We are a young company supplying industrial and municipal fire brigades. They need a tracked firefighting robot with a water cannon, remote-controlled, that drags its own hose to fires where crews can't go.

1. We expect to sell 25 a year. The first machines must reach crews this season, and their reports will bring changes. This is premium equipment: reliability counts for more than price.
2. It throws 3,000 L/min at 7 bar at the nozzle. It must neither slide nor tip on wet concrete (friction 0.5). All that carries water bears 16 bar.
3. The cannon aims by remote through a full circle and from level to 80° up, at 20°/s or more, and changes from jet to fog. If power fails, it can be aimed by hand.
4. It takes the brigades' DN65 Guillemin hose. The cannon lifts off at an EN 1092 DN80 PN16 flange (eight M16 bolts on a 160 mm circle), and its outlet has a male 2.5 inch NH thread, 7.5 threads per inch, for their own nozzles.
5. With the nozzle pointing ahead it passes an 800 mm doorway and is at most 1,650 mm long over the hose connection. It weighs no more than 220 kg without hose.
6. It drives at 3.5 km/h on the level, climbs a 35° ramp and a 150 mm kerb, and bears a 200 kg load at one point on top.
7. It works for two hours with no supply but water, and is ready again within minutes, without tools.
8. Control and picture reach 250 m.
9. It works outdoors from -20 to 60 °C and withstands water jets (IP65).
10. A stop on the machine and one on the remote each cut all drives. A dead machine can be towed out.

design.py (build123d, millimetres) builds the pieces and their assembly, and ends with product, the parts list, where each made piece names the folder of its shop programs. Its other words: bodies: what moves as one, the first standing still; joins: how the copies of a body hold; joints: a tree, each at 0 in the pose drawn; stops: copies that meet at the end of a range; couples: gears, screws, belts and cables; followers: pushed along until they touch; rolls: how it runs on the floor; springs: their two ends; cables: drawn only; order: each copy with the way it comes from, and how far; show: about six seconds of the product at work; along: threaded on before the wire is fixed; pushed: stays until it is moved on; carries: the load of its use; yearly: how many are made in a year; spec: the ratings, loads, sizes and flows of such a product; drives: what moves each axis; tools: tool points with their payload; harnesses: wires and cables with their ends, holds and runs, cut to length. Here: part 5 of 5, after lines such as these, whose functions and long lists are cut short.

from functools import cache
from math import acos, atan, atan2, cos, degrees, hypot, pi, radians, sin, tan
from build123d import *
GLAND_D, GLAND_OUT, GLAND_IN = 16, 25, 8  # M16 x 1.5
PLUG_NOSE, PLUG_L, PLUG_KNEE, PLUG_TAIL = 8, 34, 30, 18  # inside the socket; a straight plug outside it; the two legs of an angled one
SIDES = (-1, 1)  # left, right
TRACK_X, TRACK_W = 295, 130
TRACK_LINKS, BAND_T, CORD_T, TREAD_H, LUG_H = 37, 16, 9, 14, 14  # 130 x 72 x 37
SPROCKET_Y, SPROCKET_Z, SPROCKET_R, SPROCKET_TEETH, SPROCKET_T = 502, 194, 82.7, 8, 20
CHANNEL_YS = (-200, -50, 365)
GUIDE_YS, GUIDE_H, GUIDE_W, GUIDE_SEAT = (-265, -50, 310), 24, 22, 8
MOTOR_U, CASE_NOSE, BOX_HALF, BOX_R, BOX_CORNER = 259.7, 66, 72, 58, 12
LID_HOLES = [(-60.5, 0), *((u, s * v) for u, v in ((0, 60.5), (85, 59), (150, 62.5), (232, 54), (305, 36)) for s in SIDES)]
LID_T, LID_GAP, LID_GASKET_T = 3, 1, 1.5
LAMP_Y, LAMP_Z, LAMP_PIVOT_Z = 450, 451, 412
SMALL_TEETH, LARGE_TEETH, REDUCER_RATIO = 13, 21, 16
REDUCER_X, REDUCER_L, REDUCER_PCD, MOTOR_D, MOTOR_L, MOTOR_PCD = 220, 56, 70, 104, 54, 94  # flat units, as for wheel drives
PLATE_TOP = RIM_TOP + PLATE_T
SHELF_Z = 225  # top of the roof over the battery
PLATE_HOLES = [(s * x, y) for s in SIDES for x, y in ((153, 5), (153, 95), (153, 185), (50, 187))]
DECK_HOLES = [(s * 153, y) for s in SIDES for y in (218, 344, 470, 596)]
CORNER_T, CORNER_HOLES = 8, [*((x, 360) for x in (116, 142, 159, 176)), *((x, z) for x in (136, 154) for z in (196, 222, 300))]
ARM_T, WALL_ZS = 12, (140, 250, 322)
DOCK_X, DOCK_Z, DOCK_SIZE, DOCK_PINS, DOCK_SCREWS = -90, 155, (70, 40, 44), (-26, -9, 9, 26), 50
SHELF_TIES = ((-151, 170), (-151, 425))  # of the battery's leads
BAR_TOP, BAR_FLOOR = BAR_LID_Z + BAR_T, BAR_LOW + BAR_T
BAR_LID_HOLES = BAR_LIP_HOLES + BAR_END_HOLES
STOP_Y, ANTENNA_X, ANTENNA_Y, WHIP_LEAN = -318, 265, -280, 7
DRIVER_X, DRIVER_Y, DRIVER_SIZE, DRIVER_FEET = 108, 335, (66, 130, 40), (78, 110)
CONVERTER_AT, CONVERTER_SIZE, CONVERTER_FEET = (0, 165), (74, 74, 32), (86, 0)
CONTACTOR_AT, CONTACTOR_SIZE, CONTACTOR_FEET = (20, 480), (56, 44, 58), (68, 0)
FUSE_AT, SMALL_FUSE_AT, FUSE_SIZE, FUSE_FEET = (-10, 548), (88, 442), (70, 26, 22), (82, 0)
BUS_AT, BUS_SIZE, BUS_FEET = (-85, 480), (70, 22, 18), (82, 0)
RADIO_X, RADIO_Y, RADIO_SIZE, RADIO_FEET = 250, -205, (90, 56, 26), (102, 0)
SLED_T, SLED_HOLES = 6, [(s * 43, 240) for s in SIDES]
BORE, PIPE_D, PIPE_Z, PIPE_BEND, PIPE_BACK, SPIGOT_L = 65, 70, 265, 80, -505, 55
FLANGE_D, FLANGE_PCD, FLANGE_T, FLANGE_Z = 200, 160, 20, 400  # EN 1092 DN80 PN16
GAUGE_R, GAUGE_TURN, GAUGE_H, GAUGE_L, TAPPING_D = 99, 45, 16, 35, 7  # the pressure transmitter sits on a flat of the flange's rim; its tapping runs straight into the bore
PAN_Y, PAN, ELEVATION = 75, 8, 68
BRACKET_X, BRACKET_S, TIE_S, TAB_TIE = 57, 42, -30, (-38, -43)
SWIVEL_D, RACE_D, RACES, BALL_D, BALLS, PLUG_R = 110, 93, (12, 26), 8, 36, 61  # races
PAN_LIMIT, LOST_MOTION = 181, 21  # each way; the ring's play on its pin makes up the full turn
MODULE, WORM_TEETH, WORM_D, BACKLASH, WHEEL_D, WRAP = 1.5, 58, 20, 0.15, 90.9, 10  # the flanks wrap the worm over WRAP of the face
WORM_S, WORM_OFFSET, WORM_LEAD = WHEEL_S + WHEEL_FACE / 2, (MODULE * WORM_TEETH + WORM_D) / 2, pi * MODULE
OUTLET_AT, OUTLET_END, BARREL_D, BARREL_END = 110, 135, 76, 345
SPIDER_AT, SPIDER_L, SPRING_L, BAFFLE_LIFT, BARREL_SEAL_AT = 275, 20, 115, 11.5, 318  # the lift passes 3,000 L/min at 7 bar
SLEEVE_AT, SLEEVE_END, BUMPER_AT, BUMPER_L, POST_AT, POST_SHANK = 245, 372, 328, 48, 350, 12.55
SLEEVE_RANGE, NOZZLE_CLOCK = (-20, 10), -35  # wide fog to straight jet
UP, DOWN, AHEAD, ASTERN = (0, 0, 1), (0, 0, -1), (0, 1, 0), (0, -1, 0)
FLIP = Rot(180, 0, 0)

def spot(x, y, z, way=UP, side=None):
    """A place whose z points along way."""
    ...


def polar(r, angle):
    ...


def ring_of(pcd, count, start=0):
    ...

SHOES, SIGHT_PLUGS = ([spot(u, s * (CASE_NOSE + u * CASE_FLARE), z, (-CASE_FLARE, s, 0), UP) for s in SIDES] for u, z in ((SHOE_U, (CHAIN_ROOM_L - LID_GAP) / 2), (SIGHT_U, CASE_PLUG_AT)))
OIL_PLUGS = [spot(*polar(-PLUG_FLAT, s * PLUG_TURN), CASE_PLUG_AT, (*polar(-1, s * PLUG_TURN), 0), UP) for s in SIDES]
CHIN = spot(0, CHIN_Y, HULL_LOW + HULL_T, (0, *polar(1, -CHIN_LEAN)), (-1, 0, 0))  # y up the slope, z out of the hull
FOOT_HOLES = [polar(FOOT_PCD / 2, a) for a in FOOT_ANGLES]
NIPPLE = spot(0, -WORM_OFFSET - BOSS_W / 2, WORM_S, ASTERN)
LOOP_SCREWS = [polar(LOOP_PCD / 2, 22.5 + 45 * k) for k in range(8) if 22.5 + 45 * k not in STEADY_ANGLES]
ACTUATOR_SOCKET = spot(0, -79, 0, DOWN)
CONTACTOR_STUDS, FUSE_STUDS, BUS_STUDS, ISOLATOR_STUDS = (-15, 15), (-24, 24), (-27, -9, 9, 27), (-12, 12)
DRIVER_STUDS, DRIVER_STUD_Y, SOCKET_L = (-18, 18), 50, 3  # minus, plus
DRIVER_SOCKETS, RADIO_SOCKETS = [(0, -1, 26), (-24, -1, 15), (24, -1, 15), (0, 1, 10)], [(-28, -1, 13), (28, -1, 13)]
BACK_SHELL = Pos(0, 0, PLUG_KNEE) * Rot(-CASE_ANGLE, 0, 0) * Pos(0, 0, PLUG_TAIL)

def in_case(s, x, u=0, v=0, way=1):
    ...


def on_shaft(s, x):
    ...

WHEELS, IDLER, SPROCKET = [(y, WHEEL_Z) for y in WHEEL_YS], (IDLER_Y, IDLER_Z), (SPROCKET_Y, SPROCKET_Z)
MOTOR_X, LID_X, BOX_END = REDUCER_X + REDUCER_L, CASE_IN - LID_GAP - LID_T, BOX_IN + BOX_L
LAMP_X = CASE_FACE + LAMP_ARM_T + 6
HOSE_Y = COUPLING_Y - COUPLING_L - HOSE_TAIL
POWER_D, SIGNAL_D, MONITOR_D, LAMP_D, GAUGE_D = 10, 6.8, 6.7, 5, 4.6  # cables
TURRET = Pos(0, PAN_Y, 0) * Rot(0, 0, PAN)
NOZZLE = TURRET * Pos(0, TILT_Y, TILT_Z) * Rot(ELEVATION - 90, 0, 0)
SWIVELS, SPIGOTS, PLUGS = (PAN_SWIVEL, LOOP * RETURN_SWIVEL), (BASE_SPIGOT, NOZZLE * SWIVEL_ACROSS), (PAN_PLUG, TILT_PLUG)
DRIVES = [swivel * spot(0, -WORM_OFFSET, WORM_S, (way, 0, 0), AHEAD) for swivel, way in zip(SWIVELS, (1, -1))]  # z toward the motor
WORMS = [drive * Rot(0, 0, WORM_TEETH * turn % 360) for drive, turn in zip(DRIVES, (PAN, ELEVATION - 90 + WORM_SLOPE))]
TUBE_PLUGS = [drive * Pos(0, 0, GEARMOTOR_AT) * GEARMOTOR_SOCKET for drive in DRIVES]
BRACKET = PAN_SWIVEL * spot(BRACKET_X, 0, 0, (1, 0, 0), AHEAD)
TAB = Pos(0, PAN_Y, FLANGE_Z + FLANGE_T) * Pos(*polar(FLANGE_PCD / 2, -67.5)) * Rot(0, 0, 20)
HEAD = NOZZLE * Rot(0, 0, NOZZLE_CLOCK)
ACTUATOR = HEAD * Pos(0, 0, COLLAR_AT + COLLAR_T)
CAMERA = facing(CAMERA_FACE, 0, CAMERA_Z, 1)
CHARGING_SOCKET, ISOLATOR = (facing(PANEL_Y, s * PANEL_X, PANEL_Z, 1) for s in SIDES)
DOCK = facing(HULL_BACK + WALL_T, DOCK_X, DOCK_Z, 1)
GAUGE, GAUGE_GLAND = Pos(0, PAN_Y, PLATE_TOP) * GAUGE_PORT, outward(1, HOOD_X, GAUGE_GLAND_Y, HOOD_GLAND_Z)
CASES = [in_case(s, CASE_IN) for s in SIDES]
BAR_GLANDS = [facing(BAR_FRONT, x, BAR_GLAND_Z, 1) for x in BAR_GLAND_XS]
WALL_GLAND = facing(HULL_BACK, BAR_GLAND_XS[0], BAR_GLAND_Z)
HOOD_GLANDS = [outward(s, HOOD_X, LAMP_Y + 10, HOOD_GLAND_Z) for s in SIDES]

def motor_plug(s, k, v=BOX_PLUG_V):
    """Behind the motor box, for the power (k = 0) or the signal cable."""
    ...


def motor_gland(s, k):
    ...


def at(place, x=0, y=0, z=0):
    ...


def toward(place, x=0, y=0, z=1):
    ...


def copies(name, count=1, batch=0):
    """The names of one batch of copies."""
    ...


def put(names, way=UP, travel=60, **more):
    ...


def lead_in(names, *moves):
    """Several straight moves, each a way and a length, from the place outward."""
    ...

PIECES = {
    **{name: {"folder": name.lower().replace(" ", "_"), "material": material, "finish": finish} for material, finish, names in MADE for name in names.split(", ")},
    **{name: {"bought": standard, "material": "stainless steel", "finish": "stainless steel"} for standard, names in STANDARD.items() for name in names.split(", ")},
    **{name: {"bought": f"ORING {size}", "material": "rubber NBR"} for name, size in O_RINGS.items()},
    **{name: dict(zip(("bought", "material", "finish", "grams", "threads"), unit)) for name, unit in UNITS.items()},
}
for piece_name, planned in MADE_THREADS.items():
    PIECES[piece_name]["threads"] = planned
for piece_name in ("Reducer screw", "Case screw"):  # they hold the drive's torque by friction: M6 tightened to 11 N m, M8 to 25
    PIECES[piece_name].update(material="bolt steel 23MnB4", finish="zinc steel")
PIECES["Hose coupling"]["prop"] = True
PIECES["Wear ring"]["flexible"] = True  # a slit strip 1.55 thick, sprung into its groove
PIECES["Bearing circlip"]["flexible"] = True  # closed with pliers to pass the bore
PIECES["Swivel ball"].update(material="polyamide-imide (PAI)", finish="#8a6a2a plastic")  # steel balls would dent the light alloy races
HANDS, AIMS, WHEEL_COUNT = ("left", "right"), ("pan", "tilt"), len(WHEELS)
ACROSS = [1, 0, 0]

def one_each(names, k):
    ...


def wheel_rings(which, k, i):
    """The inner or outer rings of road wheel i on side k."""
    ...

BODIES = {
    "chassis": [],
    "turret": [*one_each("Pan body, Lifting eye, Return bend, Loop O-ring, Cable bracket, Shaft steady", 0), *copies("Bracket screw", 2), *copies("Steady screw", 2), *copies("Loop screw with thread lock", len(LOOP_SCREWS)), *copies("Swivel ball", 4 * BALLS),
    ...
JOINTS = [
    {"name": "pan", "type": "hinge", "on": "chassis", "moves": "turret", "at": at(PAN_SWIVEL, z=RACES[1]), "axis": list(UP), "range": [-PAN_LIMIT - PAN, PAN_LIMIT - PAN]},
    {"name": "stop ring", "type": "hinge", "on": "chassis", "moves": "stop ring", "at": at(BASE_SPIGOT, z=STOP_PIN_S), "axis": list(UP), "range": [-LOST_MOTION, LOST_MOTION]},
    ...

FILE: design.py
# Screwed seams that stay shut (rear wall, monitor plate, pipe flange, reducer flanges, bar caps, worm caps, bells) are bedded in sealant, and so are the G threads,
# the glands, the reducer screws and each screw that passes a wall of hull, hood, motor box or cross-bar. It carries no load and is no join here
JOINS = [
    *([f"{a}-1", f"{b}-1", "weld"] for a, b in (("Hull shelf", "Hull tub"), ("Front wall", "Hull tub"), ("Hull rim", "Hull tub"), ("Hull rim", "Front wall"),  # TIG
                                                ("Hood", "Front deck"), ("Hood back", "Hood"), ("Hood front", "Hood"), ("Hood back", "Front deck"), ("Hood front", "Front deck"),
                                                ("Feed elbow", "Feed pipe"), ("Pipe flange", "Feed elbow"), ("Inlet spigot", "Feed pipe"))),
    ["Pipe grommet-1", "Rear wall-1", "snap"], ["Pipe grommet-2", "Pipe hanger-1", "snap"], *([c, "Hull tub-1", "weld"] for c in copies("Nut plate", 2) + copies("Door hook", 2)),
    *([c, "Front wall-1", "weld"] for c in copies("Switch well", 2)),
    ["Hose coupling-1", "Inlet coupling-1", "clamp"],  # the locking rings wedge under each other's lugs
    ["Actuator collar-1", "Nozzle barrel-1", "clamp"], ["Spider-1", "Nozzle barrel-1", "glue"], ["Battery pad-1", "Battery door-1", "glue"], ["Door gasket-1", "Front wall-1", "glue"],
    ["Stop pin-1", "Monitor base-1", "press"], *([c, "Return bend-1", "press"] for c in copies("Loop dowel", 2)), ["Rod post-1", "Pattern sleeve-1", "press"], ["Monitor plug-3", "Sleeve actuator-1", "press"],
    ["Extension pin-1", "Worm-2", "press"], ["Extension pin-1", "Extension shaft-1", "press"], *([f"Chain shoe-{n}", f"Shoe screw-{n}", "snap"] for n in range(1, 5)),
    ["Handwheel pin-1", "Worm-1", "press"], ["Handwheel pin-2", "Extension shaft-1", "press"], ["Tooth ring-1", "Pattern sleeve-1", "glue"], ["Nozzle bumper-1", "Pattern sleeve-1", "press"],
]
COUPLES, DRIVEN = [], [{"joint": "pattern", "by": ["Sleeve actuator-1", "Actuator rod-1"], "rated": 400, "peak": 500, "speed": 8}]


def spinner(name, on, members, point, axis):
    BODIES[name] = members
    JOINTS.append({"name": name, "type": "hinge", "on": on, "moves": name, "at": list(point), "axis": axis})

def link_track(k):
    s, hand, n = SIDES[k], HANDS[k], k + 1
    sprocket = f"{hand} sprocket"
    spinner(sprocket, "chassis", [*one_each("Sprocket shaft, Sprocket, Sprocket hub, Hub key, Chain wheel key, Shaft sleeve, Large chain wheel, Shaft washer, Shaft screw with thread lock", k), *copies("Sprocket screw", 4, k), *copies("Shaft bearing inner", 2, k)], (s * TRACK_X, *SPROCKET), ACROSS)
    spinner(f"{hand} carrier", "chassis", one_each("Reducer carrier, Small chain wheel, Carrier washer, Carrier screw with thread lock", k), at(in_case(s, REDUCER_X, MOTOR_U)), ACROSS)
    spinner(f"{hand} rotor", "chassis", one_each("Traction rotor, Reducer sun", k), at(in_case(s, MOTOR_X, MOTOR_U)), ACROSS)
    spinner(f"{hand} idler", "chassis", [f"Idler-{n}", *copies("Idler bearing outer", 2, k)], (s * TRACK_X, *IDLER), ACROSS)
    COUPLES.extend([{"follows": f"{hand} carrier", "drive": sprocket, "between": [f"Small chain wheel-{n}", f"Large chain wheel-{n}"], "belt": f"Chain-{n}"},
                    {"follows": f"{hand} rotor", "drive": f"{hand} carrier", "ratio": REDUCER_RATIO, "between": [f"Reducer sun-{n}", f"Reducer carrier-{n}"], "unit": True},
                    {"follows": f"{hand} idler", "drive": sprocket, "between": [f"Idler-{n}", f"Sprocket-{n}"], "belt": f"Track-{n}"}])
    DRIVEN.append({"joint": sprocket, "by": [f"Traction stator-{n}", f"Traction rotor-{n}"], "rated": 76, "peak": 190, "speed": 696, "brake": True})
    JOINS.extend([[f"Reducer sun-{n}", f"Traction rotor-{n}", "press"], [f"Shaft seal-{n}", f"Inner bearing housing-{n}", "press"],  # the sun is pressed on against an anvil
                  *([c, f"{hand.title()} track beam-1", join] for name, count, join in (("Fork dowel", 2, "press"), ("Track spacer", 6, "glue")) for c in copies(name, count, k)),
                  *(join for name in ("Power", "Signal") for join in ([f"{name} grommet-{n}", f"Motor box top-{n}", "snap"], [f"{name} plug-{n}", f"Traction stator-{n}", "press"])),
                  *([f"Motor box {a}-{n}", f"Motor box {b}-{n}", "weld"] for a, b in (("top", "end"), ("trough", "end"), ("trough", "top"))),
                  [f"Shaft bearing outer-{2 * n - 1}", f"Inner bearing housing-{n}", "press"], [f"Bearing circlip-{n}", f"Inner bearing housing-{n}", "snap"],
                  [f"Shaft bearing inner-{2 * n}", f"Sprocket shaft-{n}", "press"], *([c, f"Idler-{n}", "press"] for c in copies("Idler bearing outer", 2, k))])  # the other inner rings slide on and are clamped endwise
    for i, wheel in enumerate(copies("Road wheel", WHEEL_COUNT, k)):
        spinner(f"{hand} wheel {i + 1}", "chassis", [wheel, *wheel_rings("outer", k, i)], (s * TRACK_X, *WHEELS[i]), ACROSS)
        COUPLES.append({"follows": f"{hand} wheel {i + 1}", "drive": sprocket, "between": [wheel, f"Sprocket-{n}"], "belt": f"Track-{n}"})
        JOINS.extend([c, wheel, "press"] for c in wheel_rings("outer", k, i))


def link_swivel(k):
    aim, n = AIMS[k], k + 1
    spinner(f"{aim} worm", "turret", [*one_each("Worm, Worm coupling, Worm key, Coupling screw with thread lock, Gearmotor shaft, Handwheel, Handwheel pin, Crank handle", k), *copies("Worm bearing inner", 2, k), *(["Extension shaft-1", "Extension pin-1"] if k else [])], at(DRIVES[k]), toward(DRIVES[k]))
    COUPLES.append({"follows": f"{aim} worm", "drive": aim, "ratio": WORM_TEETH, "between": [f"Worm-{n}", f"Worm wheel-{n}"]})
    DRIVEN.append({"joint": aim, "by": [f"Gearmotor-{n}", f"Gearmotor shaft-{n}"], "rated": 60, "peak": 100, "speed": 22})
    JOINS.extend([[f"Worm wheel-{n}", ("Monitor base-1", "Outlet elbow-1")[k], "press"], [f"Worm seal-{n}", f"Worm cap-{n}", "press"], [f"Worm seal-{n + 2}", f"Motor bell-{n}", "press"], [f"Tube cap-{n}", f"Motor tube-{n}", "glue"],
                  [f"Tube grommet-{n}", f"Motor tube-{n}", "snap"], [f"Monitor plug-{n}", f"Gearmotor-{n}", "press"],  # a push-pull plug latches inside its socket
                  *([c, ("Pan body-1", "Return bend-1")[k], "glue"] for c in copies("Ball plug with thread lock", 2, k)),  # run in to the balls, backed off 0.1 and left to cure
                  *([c, f"Worm-{n}", "press"] for c in copies("Worm bearing inner", 2, k)), *([c, ("Pan body-1", "Return bend-1")[k], "press"] for c in copies("Worm bearing outer", 2, k))])


for index in (0, 1):
    link_track(index)
    link_swivel(index)


def group(name, first, *steps):
    return {"group": name, "steps": [{"put": [first] if isinstance(first, str) else first}, *steps]}


def bearing(name, number):
    return [f"{name} bearing inner-{number}", f"{name} bearing outer-{number}"]


def track_steps(k):
    """One track unit with its drive, built on the bench."""
    s, n, hand = SIDES[k], k + 1, HANDS[k]
    ways = inner, outer = (-s, 0, 0), (s, 0, 0)
    keyside = toward(on_shaft(s, 0), 1, 0, 0)
    wheels = [group(f"{hand} wheel set {i + 1}", wheel, put(pin, outer, 110), *(put([a, b], way, 30) for a, b, way in zip(wheel_rings("inner", k, i), wheel_rings("outer", k, i), ways)),
                    *(put(copies("Bearing spacer", WHEEL_COUNT, 2 * k + face)[i], way, 20) for face, way in enumerate(ways)))
              for i, (wheel, pin) in enumerate(zip(copies("Road wheel", WHEEL_COUNT, k), copies("Wheel axle", WHEEL_COUNT, k)))]

    def both(name, count=1, travel=40):
        return [put(copies(name, count, 2 * k + face), way, travel) for face, way in enumerate(ways)]

    return [
        *wheels,
        *(group(f"tensioner-{j}", f"Jack lug-{j}", put(f"Jack nut-{j}", AHEAD), put(f"Jack screw-{j}", AHEAD)) for j in (2 * n - 1, 2 * n)),
        group(f"{hand} idler set", f"Idler-{n}", put(f"Idler axle-{n}", outer, 80), *(put(bearing("Idler", 2 * k + 1 + face), way, 40) for face, way in enumerate(ways)), *(put(f"Bearing spacer-{4 * WHEEL_COUNT + 2 * k + 1 + face}", way, 40) for face, way in enumerate(ways))),
        group(f"{hand} shaft", f"Sprocket shaft-{n}", put(f"Hub key-{n}", keyside, 15), put(bearing("Shaft", 2 * n), outer, 30)),
        group(f"{hand} bearing unit", f"Inner bearing housing-{n}", put(f"Shaft seal-{n}", inner, 40), put(bearing("Shaft", 2 * n - 1), outer, 30), put(f"Bearing circlip-{n}", outer, 15)),
        group(f"{hand} motor", one_each("Traction stator, Traction rotor, Traction brake", k), put(f"Reducer sun-{n}", inner, 20)),
        group(f"{hand} motor box", f"Motor box end-{n}", put(f"Motor box top-{n}", inner, 20), put(f"Motor box trough-{n}", keyside, 30), put(one_each("Power grommet, Signal grommet", k), toward(motor_plug(s, 0)), 10)),
        group(f"{hand} track unit", f"{hand.title()} track beam-1",
              put(f"Wheel channel-{n}", DOWN), put(copies("Channel screw with thread lock", len(CHANNEL_YS), k), DOWN, 100), put(f"Belt guide-{n}"), put(copies("Guide sleeve", len(GUIDE_YS), k)), put(copies("Guide screw", len(GUIDE_YS), k)),
              *(put("@" + wheel["group"], DOWN, 80) for wheel in wheels), *both("Axle screw with thread lock", WHEEL_COUNT),
              put(copies("Fork dowel", 2, k), outer, 80), put(one_each("Front fork plate, Rear fork plate", 2 * k), inner), both("Fork screw", 16)[0], both("Slide block")[0], put(f"@{hand} bearing unit", inner),
              put(f"Case O-ring-{n}", inner, 20), put(f"Drive case-{n}", inner), put(copies("Case screw washer", 4, k), inner), put(copies("Case screw", 4, k), inner, 100),
              put(f"Sprocket hub-{n}", outer, 110), put(f"@{hand} shaft", outer, 180), put(f"Sprocket-{n}", outer, 110), put(copies("Sprocket screw", 4, k), outer), put(f"@{hand} idler set", outer, 120),
              put(one_each("Front fork plate, Rear fork plate", 2 * k + 1), outer), both("Fork screw", 16)[1], both("Slide block")[1], *both("Idler screw"),
              put(f"Outer bearing housing-{n}", outer), put(copies("Housing screw", 4, k), outer),
              *both("@tensioner"), *both("Lug screw", 2),
              put(f"Box gasket-{n}", outer, 180), put(one_each("Reducer, Reducer carrier", k), outer, 180), put(copies("Reducer screw", 4, k), inner),
              put(f"Shaft sleeve-{n}", inner, 80), lead_in(f"Chain wheel key-{n}", (keyside, 5), (inner, 60)),
              put(one_each("Large chain wheel, Small chain wheel", k), inner), put(one_each("Shaft washer, Carrier washer", k), inner), put(one_each("Shaft screw with thread lock, Carrier screw with thread lock", k), inner),
              {"put": [f"Chain-{n}"], "in_place": "wound"}, put(copies("Chain shoe", 2, k), inner),
              *(put(c, toward(CASES[k] * p), 30) for name, places in (("Shoe screw", SHOES), ("Shoe screw washer", SHOES), ("Shoe nut", SHOES), ("Oil plug", OIL_PLUGS), ("Inspection plug", SIGHT_PLUGS)) for c, p in zip(copies(name, 2, k), places)),
              put(f"Case gasket-{n}", inner), put(copies("Case lid spacer", len(LID_HOLES), k), inner), put(f"Case lid-{n}", inner), put(copies("Case lid screw", len(LID_HOLES), k), inner),
              put(f"@{hand} motor", outer, 130), put(copies("Stator screw", 4, k), outer, 120), put(copies("Box stud", 4, k), outer, 150), put(copies("Box post", 4, k), outer, 140),
              {"put": [f"Track-{n}"], "in_place": "wound"},  # endless: levered on from the side with the idler slid 24 forward
              put(f"@{hand} motor box", outer, 140), put(copies("Box screw with thread lock", 4, k), outer), put(f"Release plug-{n}", outer), put(copies("Track spacer", 6, k), inner)),
        put(f"@{hand} track unit", outer, 200), put(copies("Mount bolt", 4, k), inner, 130), put(copies("Front mount bolt", 2, k), outer, 180),
        put(one_each("Power plug, Signal plug", k), toward(motor_plug(s, 0)), 25),
    ]


def swivel_steps(k):
    """Seals and wheel go on the spigot, the housing over it, the balls through the plug holes, and the worm is screwed in."""
    n, swivel, drive = k + 1, SWIVELS[k], DRIVES[k]
    axis, motor, hand = toward(swivel), toward(drive), toward(drive, z=-1)
    mouth = toward(swivel, *polar(1, PLUGS[k]), 0)
    steps = [put(f"Wiper O-ring-{n}", axis, 70), put(f"Worm wheel key-{n}", toward(SPIGOTS[k], 0, 1, 0), 20), put(f"Worm wheel-{n}", axis, 40), put(f"Wear ring-{n}", axis, 25), put(f"Swivel O-ring-{n}", axis, 20), put(("Pan body-1", "Return bend-1")[k], axis, 80)]
    if not k:
        steps = [put("Stop pin-1", ASTERN, 15), put("Stop ring-1", UP, 80), *steps]
    for row in (0, 1):
        for i, ball in reversed(list(enumerate(copies("Swivel ball", BALLS, 2 * k + row)))):
            steps.append(put(ball, mouth, 22, **({"turn": {"at": at(swivel), "axis": axis, "angle": -360 * i / BALLS}} if i else {})))
    steps += [put(copies("Ball plug with thread lock", 2, k), mouth, 15), put(f"Worm-{n}", motor, 130, lead=WORM_LEAD, at=at(drive)), put(bearing("Worm", 2 * n - 1), hand, 50), put(bearing("Worm", 2 * n), motor, 40),
              put(f"Worm shim-{n}", hand, 40), put(f"@{AIMS[k]} cap", hand, 40), put(copies("Worm cap screw", 4, k), hand, 20), put(f"Grease nipple-{n}", toward(swivel * NIPPLE), 10),
              put(f"@{AIMS[k]} bell", motor, 50), put(copies("Bell screw", 4, k), motor, 70), lead_in(f"Worm key-{n}", (toward(WORMS[k], 0, 1, 0), 2.5), (motor, 50)), put(f"@{AIMS[k]} motor", motor, 40), put(f"@{AIMS[k]} tube", motor, 180),
              *(put(screw, toward(drive, s, 0, 0), 20) for screw, s in zip(copies("Tube screw", 2, k), SIDES)), put(f"Monitor plug-{n}", toward(TUBE_PLUGS[k]), 25)]
    return [group(f"{AIMS[k]} cap", f"Worm cap-{n}", put(f"Worm seal-{n}", motor, 15)), group(f"{AIMS[k]} bell", f"Motor bell-{n}", put(f"Worm seal-{n + 2}", hand, 15)),
            group(f"{AIMS[k]} motor", one_each("Gearmotor, Gearmotor shaft", k), put(f"Motor plate-{n}", hand, 40), put(copies("Gearmotor screw", 4, k), hand, 40), put(f"Tube O-ring-{n}", hand, 20),
                  put(f"Worm coupling-{n}", hand, 30), put(f"Coupling screw with thread lock-{n}", toward(WORMS[k], 0, -1, 0), 10)),
            group(f"{AIMS[k]} tube", f"Motor tube-{n}", put(f"Tube cap-{n}", motor, 20), put(f"Tube grommet-{n}", toward(TUBE_PLUGS[k]), 12)),
            group(f"{AIMS[k]} swivel", ("Monitor base-1", "Outlet elbow-1")[k], *steps)]


def from_both_sides(name, count=1, travel=50):
    return [put(copies(name, count, k), (s, 0, 0), travel) for k, s in enumerate(SIDES)]


JET, UPSTREAM = toward(NOZZLE), toward(NOZZLE, z=-1)
ORDER = [
    {"put": ["Hull tub-1"]}, put(copies("Nut plate", 2), UP, 210), put("Hull shelf-1", UP, 140),
    group("front wall", "Front wall-1", put(copies("Switch well", 2), ASTERN)), put("@front wall", AHEAD), put(copies("Door hook", 2), DOWN), put("Hull rim-1"),
    put(copies("Battery rail", 2), ASTERN, 620), put(copies("Rail screw", 6), DOWN),
    group("converter", "Converter sled-1", put("Converter-1"), put(copies("Shelf screw with thread lock", 2, 8))),
    lead_in("@converter", (UP, 55), (AHEAD, 130), (UP, 100)), put(copies("Sled screw", 2), UP, 140),
    *(lead_in(f"Traction driver-{k + 1}", (UP, 50), ((-s, 0, 0), 25), (UP, 100)) for k, s in enumerate(SIDES)),
    put(one_each("Contactor, Fuse, Converter fuse, Minus bus", 0), UP, 140), put(copies("Shelf screw with thread lock", 16), UP, 140),
    put(copies("Standoff", 6), UP, 140), put("Main board-1", UP, 140), put(copies("Board screw", 6), UP, 140),
    put(["Isolator-1", "Charging socket-1"], AHEAD), put(copies("Isolator screw", 4), AHEAD),
    put("Monitor plate-1"), put(copies("Plate screw", len(PLATE_HOLES))),
    group("feed line", "Feed pipe-1", put("Inlet spigot-1", ASTERN), put("Feed elbow-1", AHEAD), put("Pipe flange-1")),
    put("@feed line", ASTERN, 220), put(copies("Foot screw", len(FOOT_HOLES))), put("Pressure transmitter-1", toward(GAUGE), 30),
    group("rear wall", "Rear wall-1", put("Pipe grommet-1", ASTERN, 20), put("Battery dock-1", AHEAD), put(copies("Dock screw", 2), ASTERN)), put("@rear wall", ASTERN, 560),
    put(copies("Wall shim", 2 * len(WALL_ZS)), ASTERN, 20), put(["Trunk gland-1", "Breather-1"], ASTERN),
    put(copies("Corner plate", 2), ASTERN), put(copies("Corner screw", 2 * len(CORNER_HOLES)), ASTERN),
    *from_both_sides("Rear arm"), *from_both_sides("Wall screw", len(WALL_ZS)), group("tie bar", "Tie bar-1", put(copies("Towing eye", 2))), put("@tie bar", DOWN), *from_both_sides("Tie screw", 2),
    *(put(one_each("Power gland, Signal gland", k), (s, 0, 0)) for k, s in enumerate(SIDES)),
    group("cross-bar", "Bar tray-1", *from_both_sides("Bar cap"), put([*copies("Bar cap screw", 4), "Breather-2"], DOWN), put(["Trunk gland-2", *copies("Bar gland", 3)], AHEAD),
          put(["Radio receiver-1", "Video transmitter-1"]), put(copies("Radio screw with thread lock", 4)), put(copies("Standoff", 6, 1)), put("Monitor board-1"), put(copies("Board screw", 6, 1))),
    put("@cross-bar"), put(copies("Bar screw with thread lock", 4), UP, 70),
    group("hanger", "Pipe hanger-1", put("Pipe grommet-2", ASTERN, 20)), put("@hanger", ASTERN, 200), put(copies("Hanger screw", 3), ASTERN), put(copies("Hanger nut", 3), AHEAD, 30),
    put(["Valve body-1", "Valve ball-1"], ASTERN), put("Inlet coupling-1", ASTERN),
    *track_steps(0), *track_steps(1),
    group("deck", "Front deck-1", put("Hood-1"), put("Hood back-1", ASTERN), put("Hood front-1", AHEAD), put("Camera gasket-1", AHEAD), put(copies("Camera spacer", 4), AHEAD), put("Camera plate-1", AHEAD), put(copies("Camera screw", 4), AHEAD),
          put(["Camera-1", "Camera window-1"], AHEAD), *from_both_sides("Hood gland"), put("Pressure gland-1", ACROSS)),
    put("Deck gasket-1"), put(copies("Deck spacer", len(DECK_HOLES)), UP, 30), put("@deck", UP, 150), put(copies("Deck screw", len(DECK_HOLES)), UP, 30),  # for service it lifts off with the monitor panned astern
    *swivel_steps(0), *swivel_steps(1),
    group("nozzle", "Nozzle barrel-1", put("Spider-1", UPSTREAM, 190), put("Baffle-1", JET, 220), put("Baffle spring-1", UPSTREAM, 170), put("Spring cup-1", UPSTREAM, 170), put("Baffle nut-1", UPSTREAM, 120),
          put("Nozzle gasket-1", UPSTREAM, 40), put("Actuator collar-1", JET, 140), put("Collar screw-1", toward(HEAD, 1, 0, 0)), put("Sleeve O-ring-1", JET, 30), put("Pattern sleeve-1", JET, 110),
          put("Tooth ring-1", JET, 20), put("Rod post-1", toward(HEAD, 0, -1, 0), 20), put("Nozzle bumper-1", JET), put(["Sleeve actuator-1", "Actuator rod-1"], toward(HEAD, 0, -1, 0)),
          put(copies("Actuator screw", 2), UPSTREAM, 30), put("Rod screw-1", JET), put("Monitor plug-3", UPSTREAM, 20)),
    put("Flange gasket-1"), put("@pan swivel"),
    *(lead_in(copy, (UP, 54 if y > 0 else 48), ((x, y, 0), 100)) for row in ([*copies("Flange washer", 7), "Cable tab-1"], copies("Flange bolt", 8)) for copy, (x, y) in zip(row, ring_of(2, 8, -22.5))),
    put("Cable bracket-1", toward(BRACKET), 12), put(copies("Bracket screw", 2), toward(BRACKET), 12),
    group("loop", "@tilt swivel", put(["Loop O-ring-1", *copies("Loop dowel", 2)], toward(SWIVELS[1], z=-1), 15)),
    put("@loop", toward(SWIVELS[1]), 30),
    *(lead_in(f"Loop screw with thread lock-{i + 1}", (toward(SWIVELS[1], z=-1), 22), (toward(TURRET, 0, 1 if x > 0 else -1, 0.5 * (y > 0)), 80 if x < 0 else 35), (UP, 130)) for i, (x, y) in enumerate(LOOP_SCREWS)),
    lead_in("Extension shaft-1", (toward(DRIVES[1], z=-1), 22), (toward(SWIVELS[1], z=-1), 2), (toward(DRIVES[1], z=-1), 170)), put("Extension pin-1", toward(WORMS[1], -1, 0, 0), 18),
    put("Shaft steady-1", toward(DRIVES[1], z=-1), 45), lead_in(copies("Steady screw", 2), (toward(SWIVELS[1], z=-1), 26), (toward(TURRET, 0, -1, 0), 60)),
    *(step for k in (0, 1) for step in (put(f"Handwheel-{k + 1}", toward(DRIVES[k], z=-1), 30), put(f"Handwheel pin-{k + 1}", toward(WORMS[k], -1, 0, 0), 24), put(f"Crank handle-{k + 1}", toward(DRIVES[k], z=-1), 20))),
    put("Lifting eye-1", toward(TURRET, 0, -1, 0), 15), put("@nozzle", JET),
    *from_both_sides("Lamp arm"), *from_both_sides("Lamp arm screw", 2), *(put(one_each("Lamp, Lamp lens", k), AHEAD) for k in (0, 1)), *from_both_sides("Lamp screw"),
    put("Door gasket-1", toward(CHIN), 3), put("Battery-1", AHEAD, 620),
    group("door", "Battery door-1", put("Battery pad-1", ASTERN), put(copies("Latch keeper", 2), toward(CHIN)), put(copies("Keeper screw", 4), toward(CHIN))), lead_in("@door", (toward(CHIN, 0, 1, 0), 13), (toward(CHIN), 60)),
    *(lead_in(one_each("Door latch, Latch lever, Latch bail", k), (toward(CHIN), 8), ((s, 0, 0), 20)) for k, s in enumerate(SIDES)), *from_both_sides("Latch screw", 2, 20),
    group("bar lid", "Bar lid-1", put(["Stop switch-1", "Stop button-1"]), put("Stop nut-1", DOWN), put(["Whip antenna-1", "Video antenna-1"])),
    put("Bar gasket-1"), put(copies("Bar lid spacer", len(BAR_LID_HOLES))), put("@bar lid"), put(copies("Bar lid screw", len(BAR_LID_HOLES))), put("Hose coupling-1", ASTERN),
]


# The nets of each socket, from pin 1
TRUNK_NETS = ("+24V", "+24V", "CANH", "RUN", "VIDEO", "GND", "GND", "CANL", "RUN_RETURN", "VIDEO_RETURN")
SUPPLY_NETS, DRIVER_NETS, VIDEO_NETS = ("+24V", "+24V", "GND", "GND"), ("CANH", "RUN", "CANL", "GND"), ("AUX_24V", "VIDEO", "GND", "VIDEO_RETURN")
COIL_NETS, LAMP_NETS, CAMERA_NETS, GAUGE_NETS = ("RUN", "COIL_LOW"), ("LAMP_24V", "LAMP_LOW"), ("CAMERA_24V", *VIDEO_NETS[1:], ""), ("+5V", "PRESSURE", "GND")
STOP_NETS, RECEIVER_NETS = ("AUX_24V", "STOP_LOOP", "GND", "STOP_RETURN"), ("AUX_24V", "CANH", "STOP_LOOP", "STOP_RETURN", "GND", "CANL", "RUN", "RUN_RETURN")


def motor_nets(name):
    sensor = ("+3V3", "SLEEVE_POT", "") if name == "SLEEVE" else ("ENCODER_5V", f"{name}_485A", f"{name}_485B")
    return (*sensor, f"{name}_M2", "GND", f"{name}_M1")


def pole(place, z=0, way="out", **more):
    return {"at": at(place, z=z), way: toward(place), **more}


def gripped(copy, place):
    return pole(place, (GLAND_OUT - GLAND_IN) / 2, "along", by=copy)


def plugged(unit, plug, tail, poles, **more):
    return pole(tail, on=unit, drawn=plug, by=f"push-pull {poles}", **more)


def stud(copy, middle, size, x, heading, y=0, stacked=0):
    """A ring terminal on an upright M6 stud."""
    return {"on": copy, "by": "ring M6", "at": [middle[0] + x, middle[1] + y, SHELF_Z + size[2] + 2 * stacked], "out": [*polar(1, heading), 0], "row": list(UP)}


def unit_socket(copy, middle, floor, size, socket, by, **more):
    x, end, _ = socket
    return {"on": copy, "by": by, "at": [middle[0] + x, middle[1] + end * (size[1] / 2 + SOCKET_L), floor + size[2] / 2], "out": [0, end, 0], "row": ACROSS, **more}


def on_board(name, ref, **more):
    return {"board": f"{name} board-1", "ref": ref, **more}


CORE_COLOURS = ("brown", "white", "green", "yellow", "grey", "blue", "pink", "red", "black", "violet")
THREADED = {"fitted_in_place": True}


def cable(name, after, kind, d, first, second, nets, amps, *way, **holds):
    """One cable, pin to pin; amps by pin, where it is more than a signal's."""
    cores = [[net, str(k), str(k), colour, amps.get(k, 0.05)] for k, (net, colour) in enumerate(zip(nets, CORE_COLOURS), 1) if net]
    return {"name": name, "after": after, "ends": {"a": first, "b": second}, "holds": holds, "runs": [["a", *way, "b"]], "cables": [{"kind": kind, "d": d, "from": "a", "to": "b", **({"cores": cores} if cores else {"amps": 0.1})}]}


def traction_cables(k):
    s, hand, driver, middle = SIDES[k], HANDS[k].title(), f"Traction driver-{k + 1}", (SIDES[k] * DRIVER_X, DRIVER_Y)
    cables = [cable(f"{hand} driver control", "Board screw-6", "4x0.25 twisted pair cable", 4.6, on_board("Main", f"J{k + 3}"), unit_socket(driver, middle, SHELF_Z, DRIVER_SIZE, DRIVER_SOCKETS[3], "Micro-Fit 2x2"), DRIVER_NETS, {}, (140, 200)[k], [s * 55, 415, 262])]
    for j, (name, kind, d, socket, plug, nets, amps) in enumerate((
            ("Power", "3x4 cable", POWER_D, DRIVER_SOCKETS[0], "Powerpole 3", ("U", "V", "W"), {1: 21, 2: 21, 3: 21}),
            ("Signal", "8x0.25 screened cable", SIGNAL_D, DRIVER_SOCKETS[2 - k], "Micro-Fit 2x4", ("HALL_5V", "HALL_U", "HALL_V", "HALL_W", "HALL_0V", "THERMISTOR", "BRAKE+", "BRAKE-"), {7: 0.4, 8: 0.4}))):
        motor = plugged(f"Traction stator-{k + 1}", f"{name} plug-{k + 1}", motor_plug(s, j) * BACK_SHELL, len(nets), **({} if j else {"amps": 30, "mm2": 4}))
        cables.append(cable(f"{hand} motor {name.lower()}", f"Signal plug-{k + 1}", kind, d, motor, unit_socket(driver, middle, SHELF_Z, DRIVER_SIZE, socket, plug, **THREADED),
                            [f"{hand.upper()}_{net}" for net in nets], amps, (138, 200)[j], "hull", (180, 230)[j], hull=gripped(f"{name} gland-{k + 1}", motor_gland(s, j))))
    return cables


def radio_cables(k):
    s, unit, antenna = SIDES[k], ("Radio receiver", "Video transmitter")[k], ("Whip antenna", "Video antenna")[k]
    place = (f"{unit}-1", (s * RADIO_X, RADIO_Y), BAR_FLOOR, RADIO_SIZE)
    return [cable(unit, "Bar screw with thread lock-4", ("8x0.25 twisted pair cable", "4x0.25 twisted pair cable")[k], (5.6, 4.6)[k], on_board("Monitor", f"J{k + 6}"), unit_socket(*place, RADIO_SOCKETS[1 - k], f"Micro-Fit 2x{4 - 2 * k}"), (RECEIVER_NETS, VIDEO_NETS)[k], {1: 0.2, 3: 0.2}, (230, 280)[k], [s * 165, -295, 350]),
            cable(antenna, "Bar gasket-1", "RG178 coax", 1.8, unit_socket(*place, RADIO_SOCKETS[k], "SMA"), pole(spot(s * ANTENNA_X, ANTENNA_Y, BAR_TOP, DOWN), 10, on=f"{antenna}-1", by="lead"), (), {}, 150)]


def lamp_cable(k):
    plug = pole(spot(SIDES[k] * (LAMP_X - 49), LAMP_Y + 10, LAMP_Z, DOWN), 22, on=f"Lamp-{k + 1}", by="Superseal 2", row=ACROSS, after=f"Lamp screw-{k + 1}")
    return cable(f"{HANDS[k].title()} lamp", "Deck gasket-1", "2x0.5 cable", LAMP_D, on_board("Main", f"J{k + 6}", **THREADED), plug, LAMP_NETS, {1: 0.75, 2: 0.75}, 360, "hood", 100, hood=gripped(f"Hood gland-{k + 1}", HOOD_GLANDS[k]))


def power_harness():
    fuse, small, bus, contactor = ("Fuse-1", FUSE_AT, FUSE_SIZE), ("Converter fuse-1", SMALL_FUSE_AT, FUSE_SIZE), ("Minus bus-1", BUS_AT, BUS_SIZE), ("Contactor-1", CONTACTOR_AT, CONTACTOR_SIZE)
    left, right = ((f"Traction driver-{k + 1}", (s * DRIVER_X, DRIVER_Y), DRIVER_SIZE) for k, s in enumerate(SIDES))
    ends = {
        **{name: {"on": "Battery dock-1", "by": "ring M6", "at": at(DOCK, x, DOCK_SIZE[1] / 2, DOCK_SIZE[2] / 2), "out": [way, 0, 0], "row": list(UP)} for name, x, way in zip(("dock plus", "dock minus"), ISOLATOR_STUDS, (1, -1))},
        **{name: {"on": "Charging socket-1", "by": "ring M6", "at": at(CHARGING_SOCKET, x, 0, -36), "out": [way, 0, 0], "row": list(ASTERN)} for name, x, way in zip(("charge plus", "charge minus"), ISOLATOR_STUDS, (1, -1))},
        "charge feed": stud(*contactor, CONTACTOR_STUDS[1], 130, stacked=2), "charge bus": stud(*bus, BUS_STUDS[0], 110, stacked=1),
        "fuse in": stud(*fuse, FUSE_STUDS[0], 180), "fuse out": stud(*fuse, FUSE_STUDS[1], 0),
        **{name: {"on": "Isolator-1", "by": "ring M6", "at": at(ISOLATOR, x, 0, -36), "out": out, "row": list(ASTERN)} for name, x, out in (("switch in", ISOLATOR_STUDS[1], [-0.8, 0, -0.6]), ("switch out", ISOLATOR_STUDS[0], ACROSS))},
        "contactor in": stud(*contactor, CONTACTOR_STUDS[1], 45), "tap": stud(*contactor, CONTACTOR_STUDS[1], -20, stacked=1),
        "to left": stud(*contactor, CONTACTOR_STUDS[0], 215), "to right": stud(*contactor, CONTACTOR_STUDS[0], 295, stacked=1),
        "left plus": stud(*left, DRIVER_STUDS[1], 50, DRIVER_STUD_Y), "right plus": stud(*right, DRIVER_STUDS[1], 125, DRIVER_STUD_Y),
        "left minus": stud(*left, DRIVER_STUDS[0], 90, DRIVER_STUD_Y), "right minus": stud(*right, DRIVER_STUDS[0], 150, DRIVER_STUD_Y),
        **{f"bus {k + 1}": stud(*bus, x, heading) for k, (x, heading) in enumerate(zip(BUS_STUDS, (215, 260, 280, 290)))},
        "small in": stud(*small, FUSE_STUDS[1], 90), "small out": stud(*small, FUSE_STUDS[0], 265),
        "converter": pole(spot(20, CONVERTER_AT[1], SHELF_Z + SLED_T + 12, AHEAD), CONVERTER_SIZE[1] / 2, on="Converter-1", by="lead", row=ACROSS, pitch=5),
    }
    links = [("+48V", "charge plus.1", "charge feed.1", 16, 20, 115), ("GND", "charge minus.1", "charge bus.1", 16, 20, 95), ("FUSED", "fuse out.1", "switch in.1", 16, 54, 64), ("+48V", "switch out.1", "contactor in.1", 16, 54, 170),
             ("DRIVE_48V", "to left.1", "left plus.1", 16, 24, 120), ("DRIVE_48V", "to right.1", "right plus.1", 16, 24, 145), ("GND", "bus 2.1", "left minus.1", 16, 24, 87), ("GND", "bus 4.1", "right minus.1", 16, 24, 170),
             ("+48V", "tap.1", "small in.1", 16, 6, 96), ("CONVERTER_48V", "small out.1", "converter.2", 1.5, 6, 255, [58, 300, 230]), ("GND", "bus 3.1", "converter.1", 1.5, 6, 330, [-58, 400, 230], [-56, 260, 230])]
    feed = [("BATTERY+", "dock plus.1", "fuse in.1", 16, 54), ("GND", "dock minus.1", "bus 1.1", 16, 54)]
    ties = {name: {"tie": "Hull shelf-1", "at": [x, y, SHELF_Z + 7.5], "along": list(AHEAD)} for name, (x, y) in zip(("back", "front"), SHELF_TIES)}
    trunk = [["dock plus", 310, [-30, 10, 205], [-90, 15, 240], "back", 259, [-156, 280, 240], [-156, 390, 240], "front", 200, "fuse in"], ["dock minus", 225, [-152, 15, 215], "back"], ["front", 66, "bus 1"]]
    return {"name": "Power", "after": "Isolator screw-4", "ends": ends, "holds": ties, "runs": trunk + [[a[:-2], *way, b[:-2]] for _, a, b, _, _, *way in links],
            "wires": [[net, a, b, f"{size} mm2 {'black' if net == 'GND' else 'red'} flex", amps] for net, a, b, size, amps, *_ in feed + links]}


def monitor_cable(k):
    """From the cross-bar to the tab on the flange, then in a loop that winds round the neck as the monitor pans."""
    name, amps = (("Sleeve", 0.9), ("Tilt", 3.3), ("Pan", 3.3))[k]
    holds = {"bar": gripped(f"Bar gland-{k + 1}", BAR_GLANDS[k + 1]), "tab": {"tie": "Cable tab-1", "at": at(TAB, TAB_TIE[0], TAB_TIE[1] + 7.5 * (1 - k), LID_T + 3.8), "along": toward(TAB, 1, 0, 0)}}
    unit, place = (("Sleeve actuator-1", ACTUATOR * ACTUATOR_SOCKET), ("Gearmotor-2", TUBE_PLUGS[1]), ("Gearmotor-1", TUBE_PLUGS[0]))[k]
    motor = plugged(unit, f"Monitor plug-{3 - k}", place * Pos(0, 0, PLUG_L), 6, keyed=f"key {'ABG'[k]} of the shell")
    holds["bracket"] = {"tie": "Cable bracket-1", "at": at(BRACKET, 5.5 - 7 * k, TIE_S - 1.5 + 3 * k, LID_T + 3.8), "along": toward(BRACKET, 0.5, 0.87, 0)}
    way = ((185, [-62, -75, 400], "tab", 460, [160, -10, 440], [150, 60, 450], "bracket", 433, at(TURRET, 35, 52, 597), at(TURRET, 30, 58, 655), at(TURRET, 35, 65, 715)),
           (155, [-28, -80, 395], "tab", 465, [160, 0, 430], [150, 90, 438], "bracket", 430, at(TURRET, 100, 42, 565), at(TURRET, 165, 62, 530), at(TURRET, 215, 130, 525), at(TURRET, 205, 230, 555)),
           (160, [-8, -85, 385], "tab", 470, [165, 0, 420], [150, 90, 428], "bracket", 292, at(TURRET, 85, 10, 565), at(TURRET, 125, 12, 535), at(TURRET, 140, -10, 495), at(TURRET, 130, -42, 490)))[k]
    harness = cable(name, "@nozzle", "6x0.5 orange robot cable", MONITOR_D, on_board("Monitor", f"J{k + 2}", **THREADED), motor, motor_nets(name.upper()), {4: amps, 6: amps}, 71, "bar", *way, **holds)
    if not k:  # a heat sleeve on the last stretch
        run = harness["runs"][0]
        harness["runs"] = [run[:run.index("bracket") + 1], {"via": run[run.index("bracket"):], "cover": "braid"}]
    return harness


# Rails: 48 V, 54 A from the battery through fuse, isolator and contactor to both traction drivers; 24 V, 10 A from the converter,
# which has its own fuse ahead of the contactor; 5 V and 3.3 V are made on each board.
# Each traction motor with its Hall encoder, thermistor and brake: its driver, by the motor power and signal cables; the drivers follow the main board over CAN.
# Pan, tilt and pattern motors with their absolute encoders and potentiometer: bridges, RS-485 ports and an input of the monitor board, by the Pan, Tilt and Sleeve cables.
# Lamps, camera, pressure transmitter and inclinometer: the main board, where lamps, camera and controller each have a fuse. The trunk takes 24 V, CAN and video to the cross-bar.
# Stop button and receiver each break both RUN (from 24 V) and RUN_RETURN (to 0 V). Between the two lie the coils of the contactor and of the relay that feeds the bridges,
# so either channel cuts all drives, and the brakes close. The main board reads both and won't start if they differ.
# The charging socket lies behind fuse and isolator, so it is dead with the isolator off; the stop button is down while it charges.
# On each board, sockets for different jobs differ in series or poles.
HARNESSES = [
    power_harness(), *map(monitor_cable, range(3)), *(one for k in (0, 1) for one in (*traction_cables(k), *radio_cables(k), lamp_cable(k))),
    cable("24 V supply", "Board screw-6", "4x0.75 cable", 6.4, pole(spot(-15, CONVERTER_AT[1], SHELF_Z + SLED_T + 20, AHEAD), CONVERTER_SIZE[1] / 2, on="Converter-1", by="lead"), on_board("Main", "J1"), SUPPLY_NETS, dict.fromkeys((1, 2, 3, 4), 4.5), 121),
    cable("Contactor coil", "Board screw-6", "2x0.5 cable", LAMP_D, on_board("Main", "J5"), pole(spot(0, CONTACTOR_AT[1], SHELF_Z + 40, ASTERN), CONTACTOR_SIZE[1] / 2, on="Contactor-1", by="lead"), COIL_NETS, {1: 0.2, 2: 0.2}, 95),
    cable("Camera", "Deck gasket-1", "4x0.25 twisted pair cable", 4.6, on_board("Main", "J8"), pole(CAMERA * FLIP, 30, on="Camera-1", by="lead"), CAMERA_NETS, {1: 0.1, 3: 0.1}, 390),
    cable("Pressure", "Deck gasket-1", "3x0.25 screened cable", GAUGE_D, on_board("Main", "J9", **THREADED), pole(GAUGE, GAUGE_L, on="Pressure transmitter-1", by="M12 3", after=f"Deck screw-{len(DECK_HOLES)}"), GAUGE_NETS, {},
          320, "hood", 125, hood=gripped("Pressure gland-1", GAUGE_GLAND)),
    cable("Trunk", "Bar screw with thread lock-4", "10x0.75 screened cable", POWER_D, on_board("Main", "J2"), on_board("Monitor", "J1", **THREADED), [net.replace("+24V", "TRUNK_24V>+24V") for net in TRUNK_NETS], {4: 0.2, 9: 0.2, **dict.fromkeys((1, 2, 6, 7), 3.5)},
          358, "wall", 100, "bar", 71, wall=gripped("Trunk gland-1", WALL_GLAND), bar=gripped("Trunk gland-2", BAR_GLANDS[0])),  # short enough to pass clear under the hull's rim
    {"name": "Stop button", "after": "Bar gasket-1", "runs": [["a", 140, "b"]], "wires": [[net, f"a.{k}", f"b.{k}", "AWG22 yellow", 0.2] for k, net in enumerate(STOP_NETS, 1)],
     "ends": {"a": on_board("Monitor", "J5"), "b": pole(spot(0, STOP_Y, BAR_TOP - 20, ACROSS), 11, on="Stop switch-1", by="screw", row=list(UP), pitch=4)}},
]


def run(mm):
    """So many millimetres ahead, with the sprocket angles that drive it there."""
    return {"roll": mm, **{f"{hand} sprocket": -round(degrees(mm / (SPROCKET_R + CORD_T))) for hand in HANDS}}

product = {
    "name": "Tracked firefighting robot with water monitor",
    "yearly": 25,
    "pieces": PIECES,
    "bodies": BODIES,
    "joins": JOINS,
    "joints": JOINTS,
    "couples": COUPLES,
    "drives": DRIVEN,
    "followers": [{"joint": "stop ring", "between": ["Stop ring-1", "Pan body-1"], "pushed": True}],
    "stops": [*({"joint": "pan", "at": s * PAN_LIMIT - PAN, "between": ["Stop ring-1", "Stop pin-1"]} for s in SIDES),
              *({"joint": "pattern", "at": end, "between": ["Actuator rod-1", "Sleeve actuator-1"]} for end in SLEEVE_RANGE),
              {"joint": "baffle", "at": 0, "between": ["Baffle-1", "Nozzle barrel-1"]}, {"joint": "baffle", "at": BAFFLE_LIFT, "between": ["Spring cup-1", "Spider-1"]}],
    "springs": [{"copy": "Baffle spring-1", "from": ["nozzle", at(NOZZLE, z=SPIDER_AT)], "to": ["baffle", at(NOZZLE, z=SPIDER_AT - SPRING_L)]}],
    "rolls": {"along": list(AHEAD), "wheels": []},  # it runs on its tracks, and no wheel touches the floor
    "tools": [{"on": "Monitor plate-1", "at": [0, PAN_Y + 110, PLATE_TOP], "payload_kg": 200},  # the carrier's payload at one point
              {"on": "Nozzle barrel-1", "at": at(NOZZLE, z=BARREL_END), "payload_kg": 0}],
    "cables": [{"d": 68, "finish": "#c23a3c rubber", "through": [["chassis", [0, HOSE_Y, PIPE_Z], list(ASTERN)], ["chassis", [260, HOSE_Y - 600, 80], [0.55, -0.8, -0.25]]]}],
    "harnesses": HARNESSES,
    "order": ORDER,
    "show": [{"move": {**run(500), "tilt": -35}, "seconds": 1.6}, {"move": {"baffle": BAFFLE_LIFT, "pattern": 5, "pan": 30}, "seconds": 1.4},
             {"move": {"pan": -40, "tilt": -15, "pattern": SLEEVE_RANGE[0]}, "seconds": 3.2}, {"move": {**run(0), "pan": 0, "tilt": 0, "pattern": 0, "baffle": 0}, "seconds": 2.5}],
    "carries": [{"on": ["Monitor plate-1"], "newtons": 1960}],
    "spec": {
        "size": [720, None, None],  # the tracks are 1,230 long; valve and hose coupling stand out behind them
        "grams": 200000, "run_hours": 2, "use": "vehicle, outdoor, wet",
        "volts": 48, "watts": 900, "ip": 65, "celsius": [-20, 60],  # estimates; grip and tipping are reckoned with 200 kg, the pieces come to 216; 900 W is the mean draw, 2,600 W the most for any length of time
        "loads": [{"on": "Nozzle barrel-1", "newtons": 1870, "way": UPSTREAM}, *({"in": f"{name}-1", "bar": 16} for name in ("Feed pipe", "Pan body", "Return bend", "Outlet elbow"))],
        "mates": [["Inlet spigot-1", "G2 1/2"], ["Monitor base-1", f"PCD {FLANGE_PCD}"]],
        "flows": [{"of": "water", "bar": 16, "in": [0, HOSE_Y + 20, PIPE_Z], "out": at(NOZZLE, z=SLEEVE_END - 5), "open": {"valve": 0, "baffle": BAFFLE_LIFT}, "shut": {"valve": 90, "baffle": BAFFLE_LIFT}, "bore": 5}],  # 65 clear up to the nozzle, whose ring gap is the narrowest place
    },
}
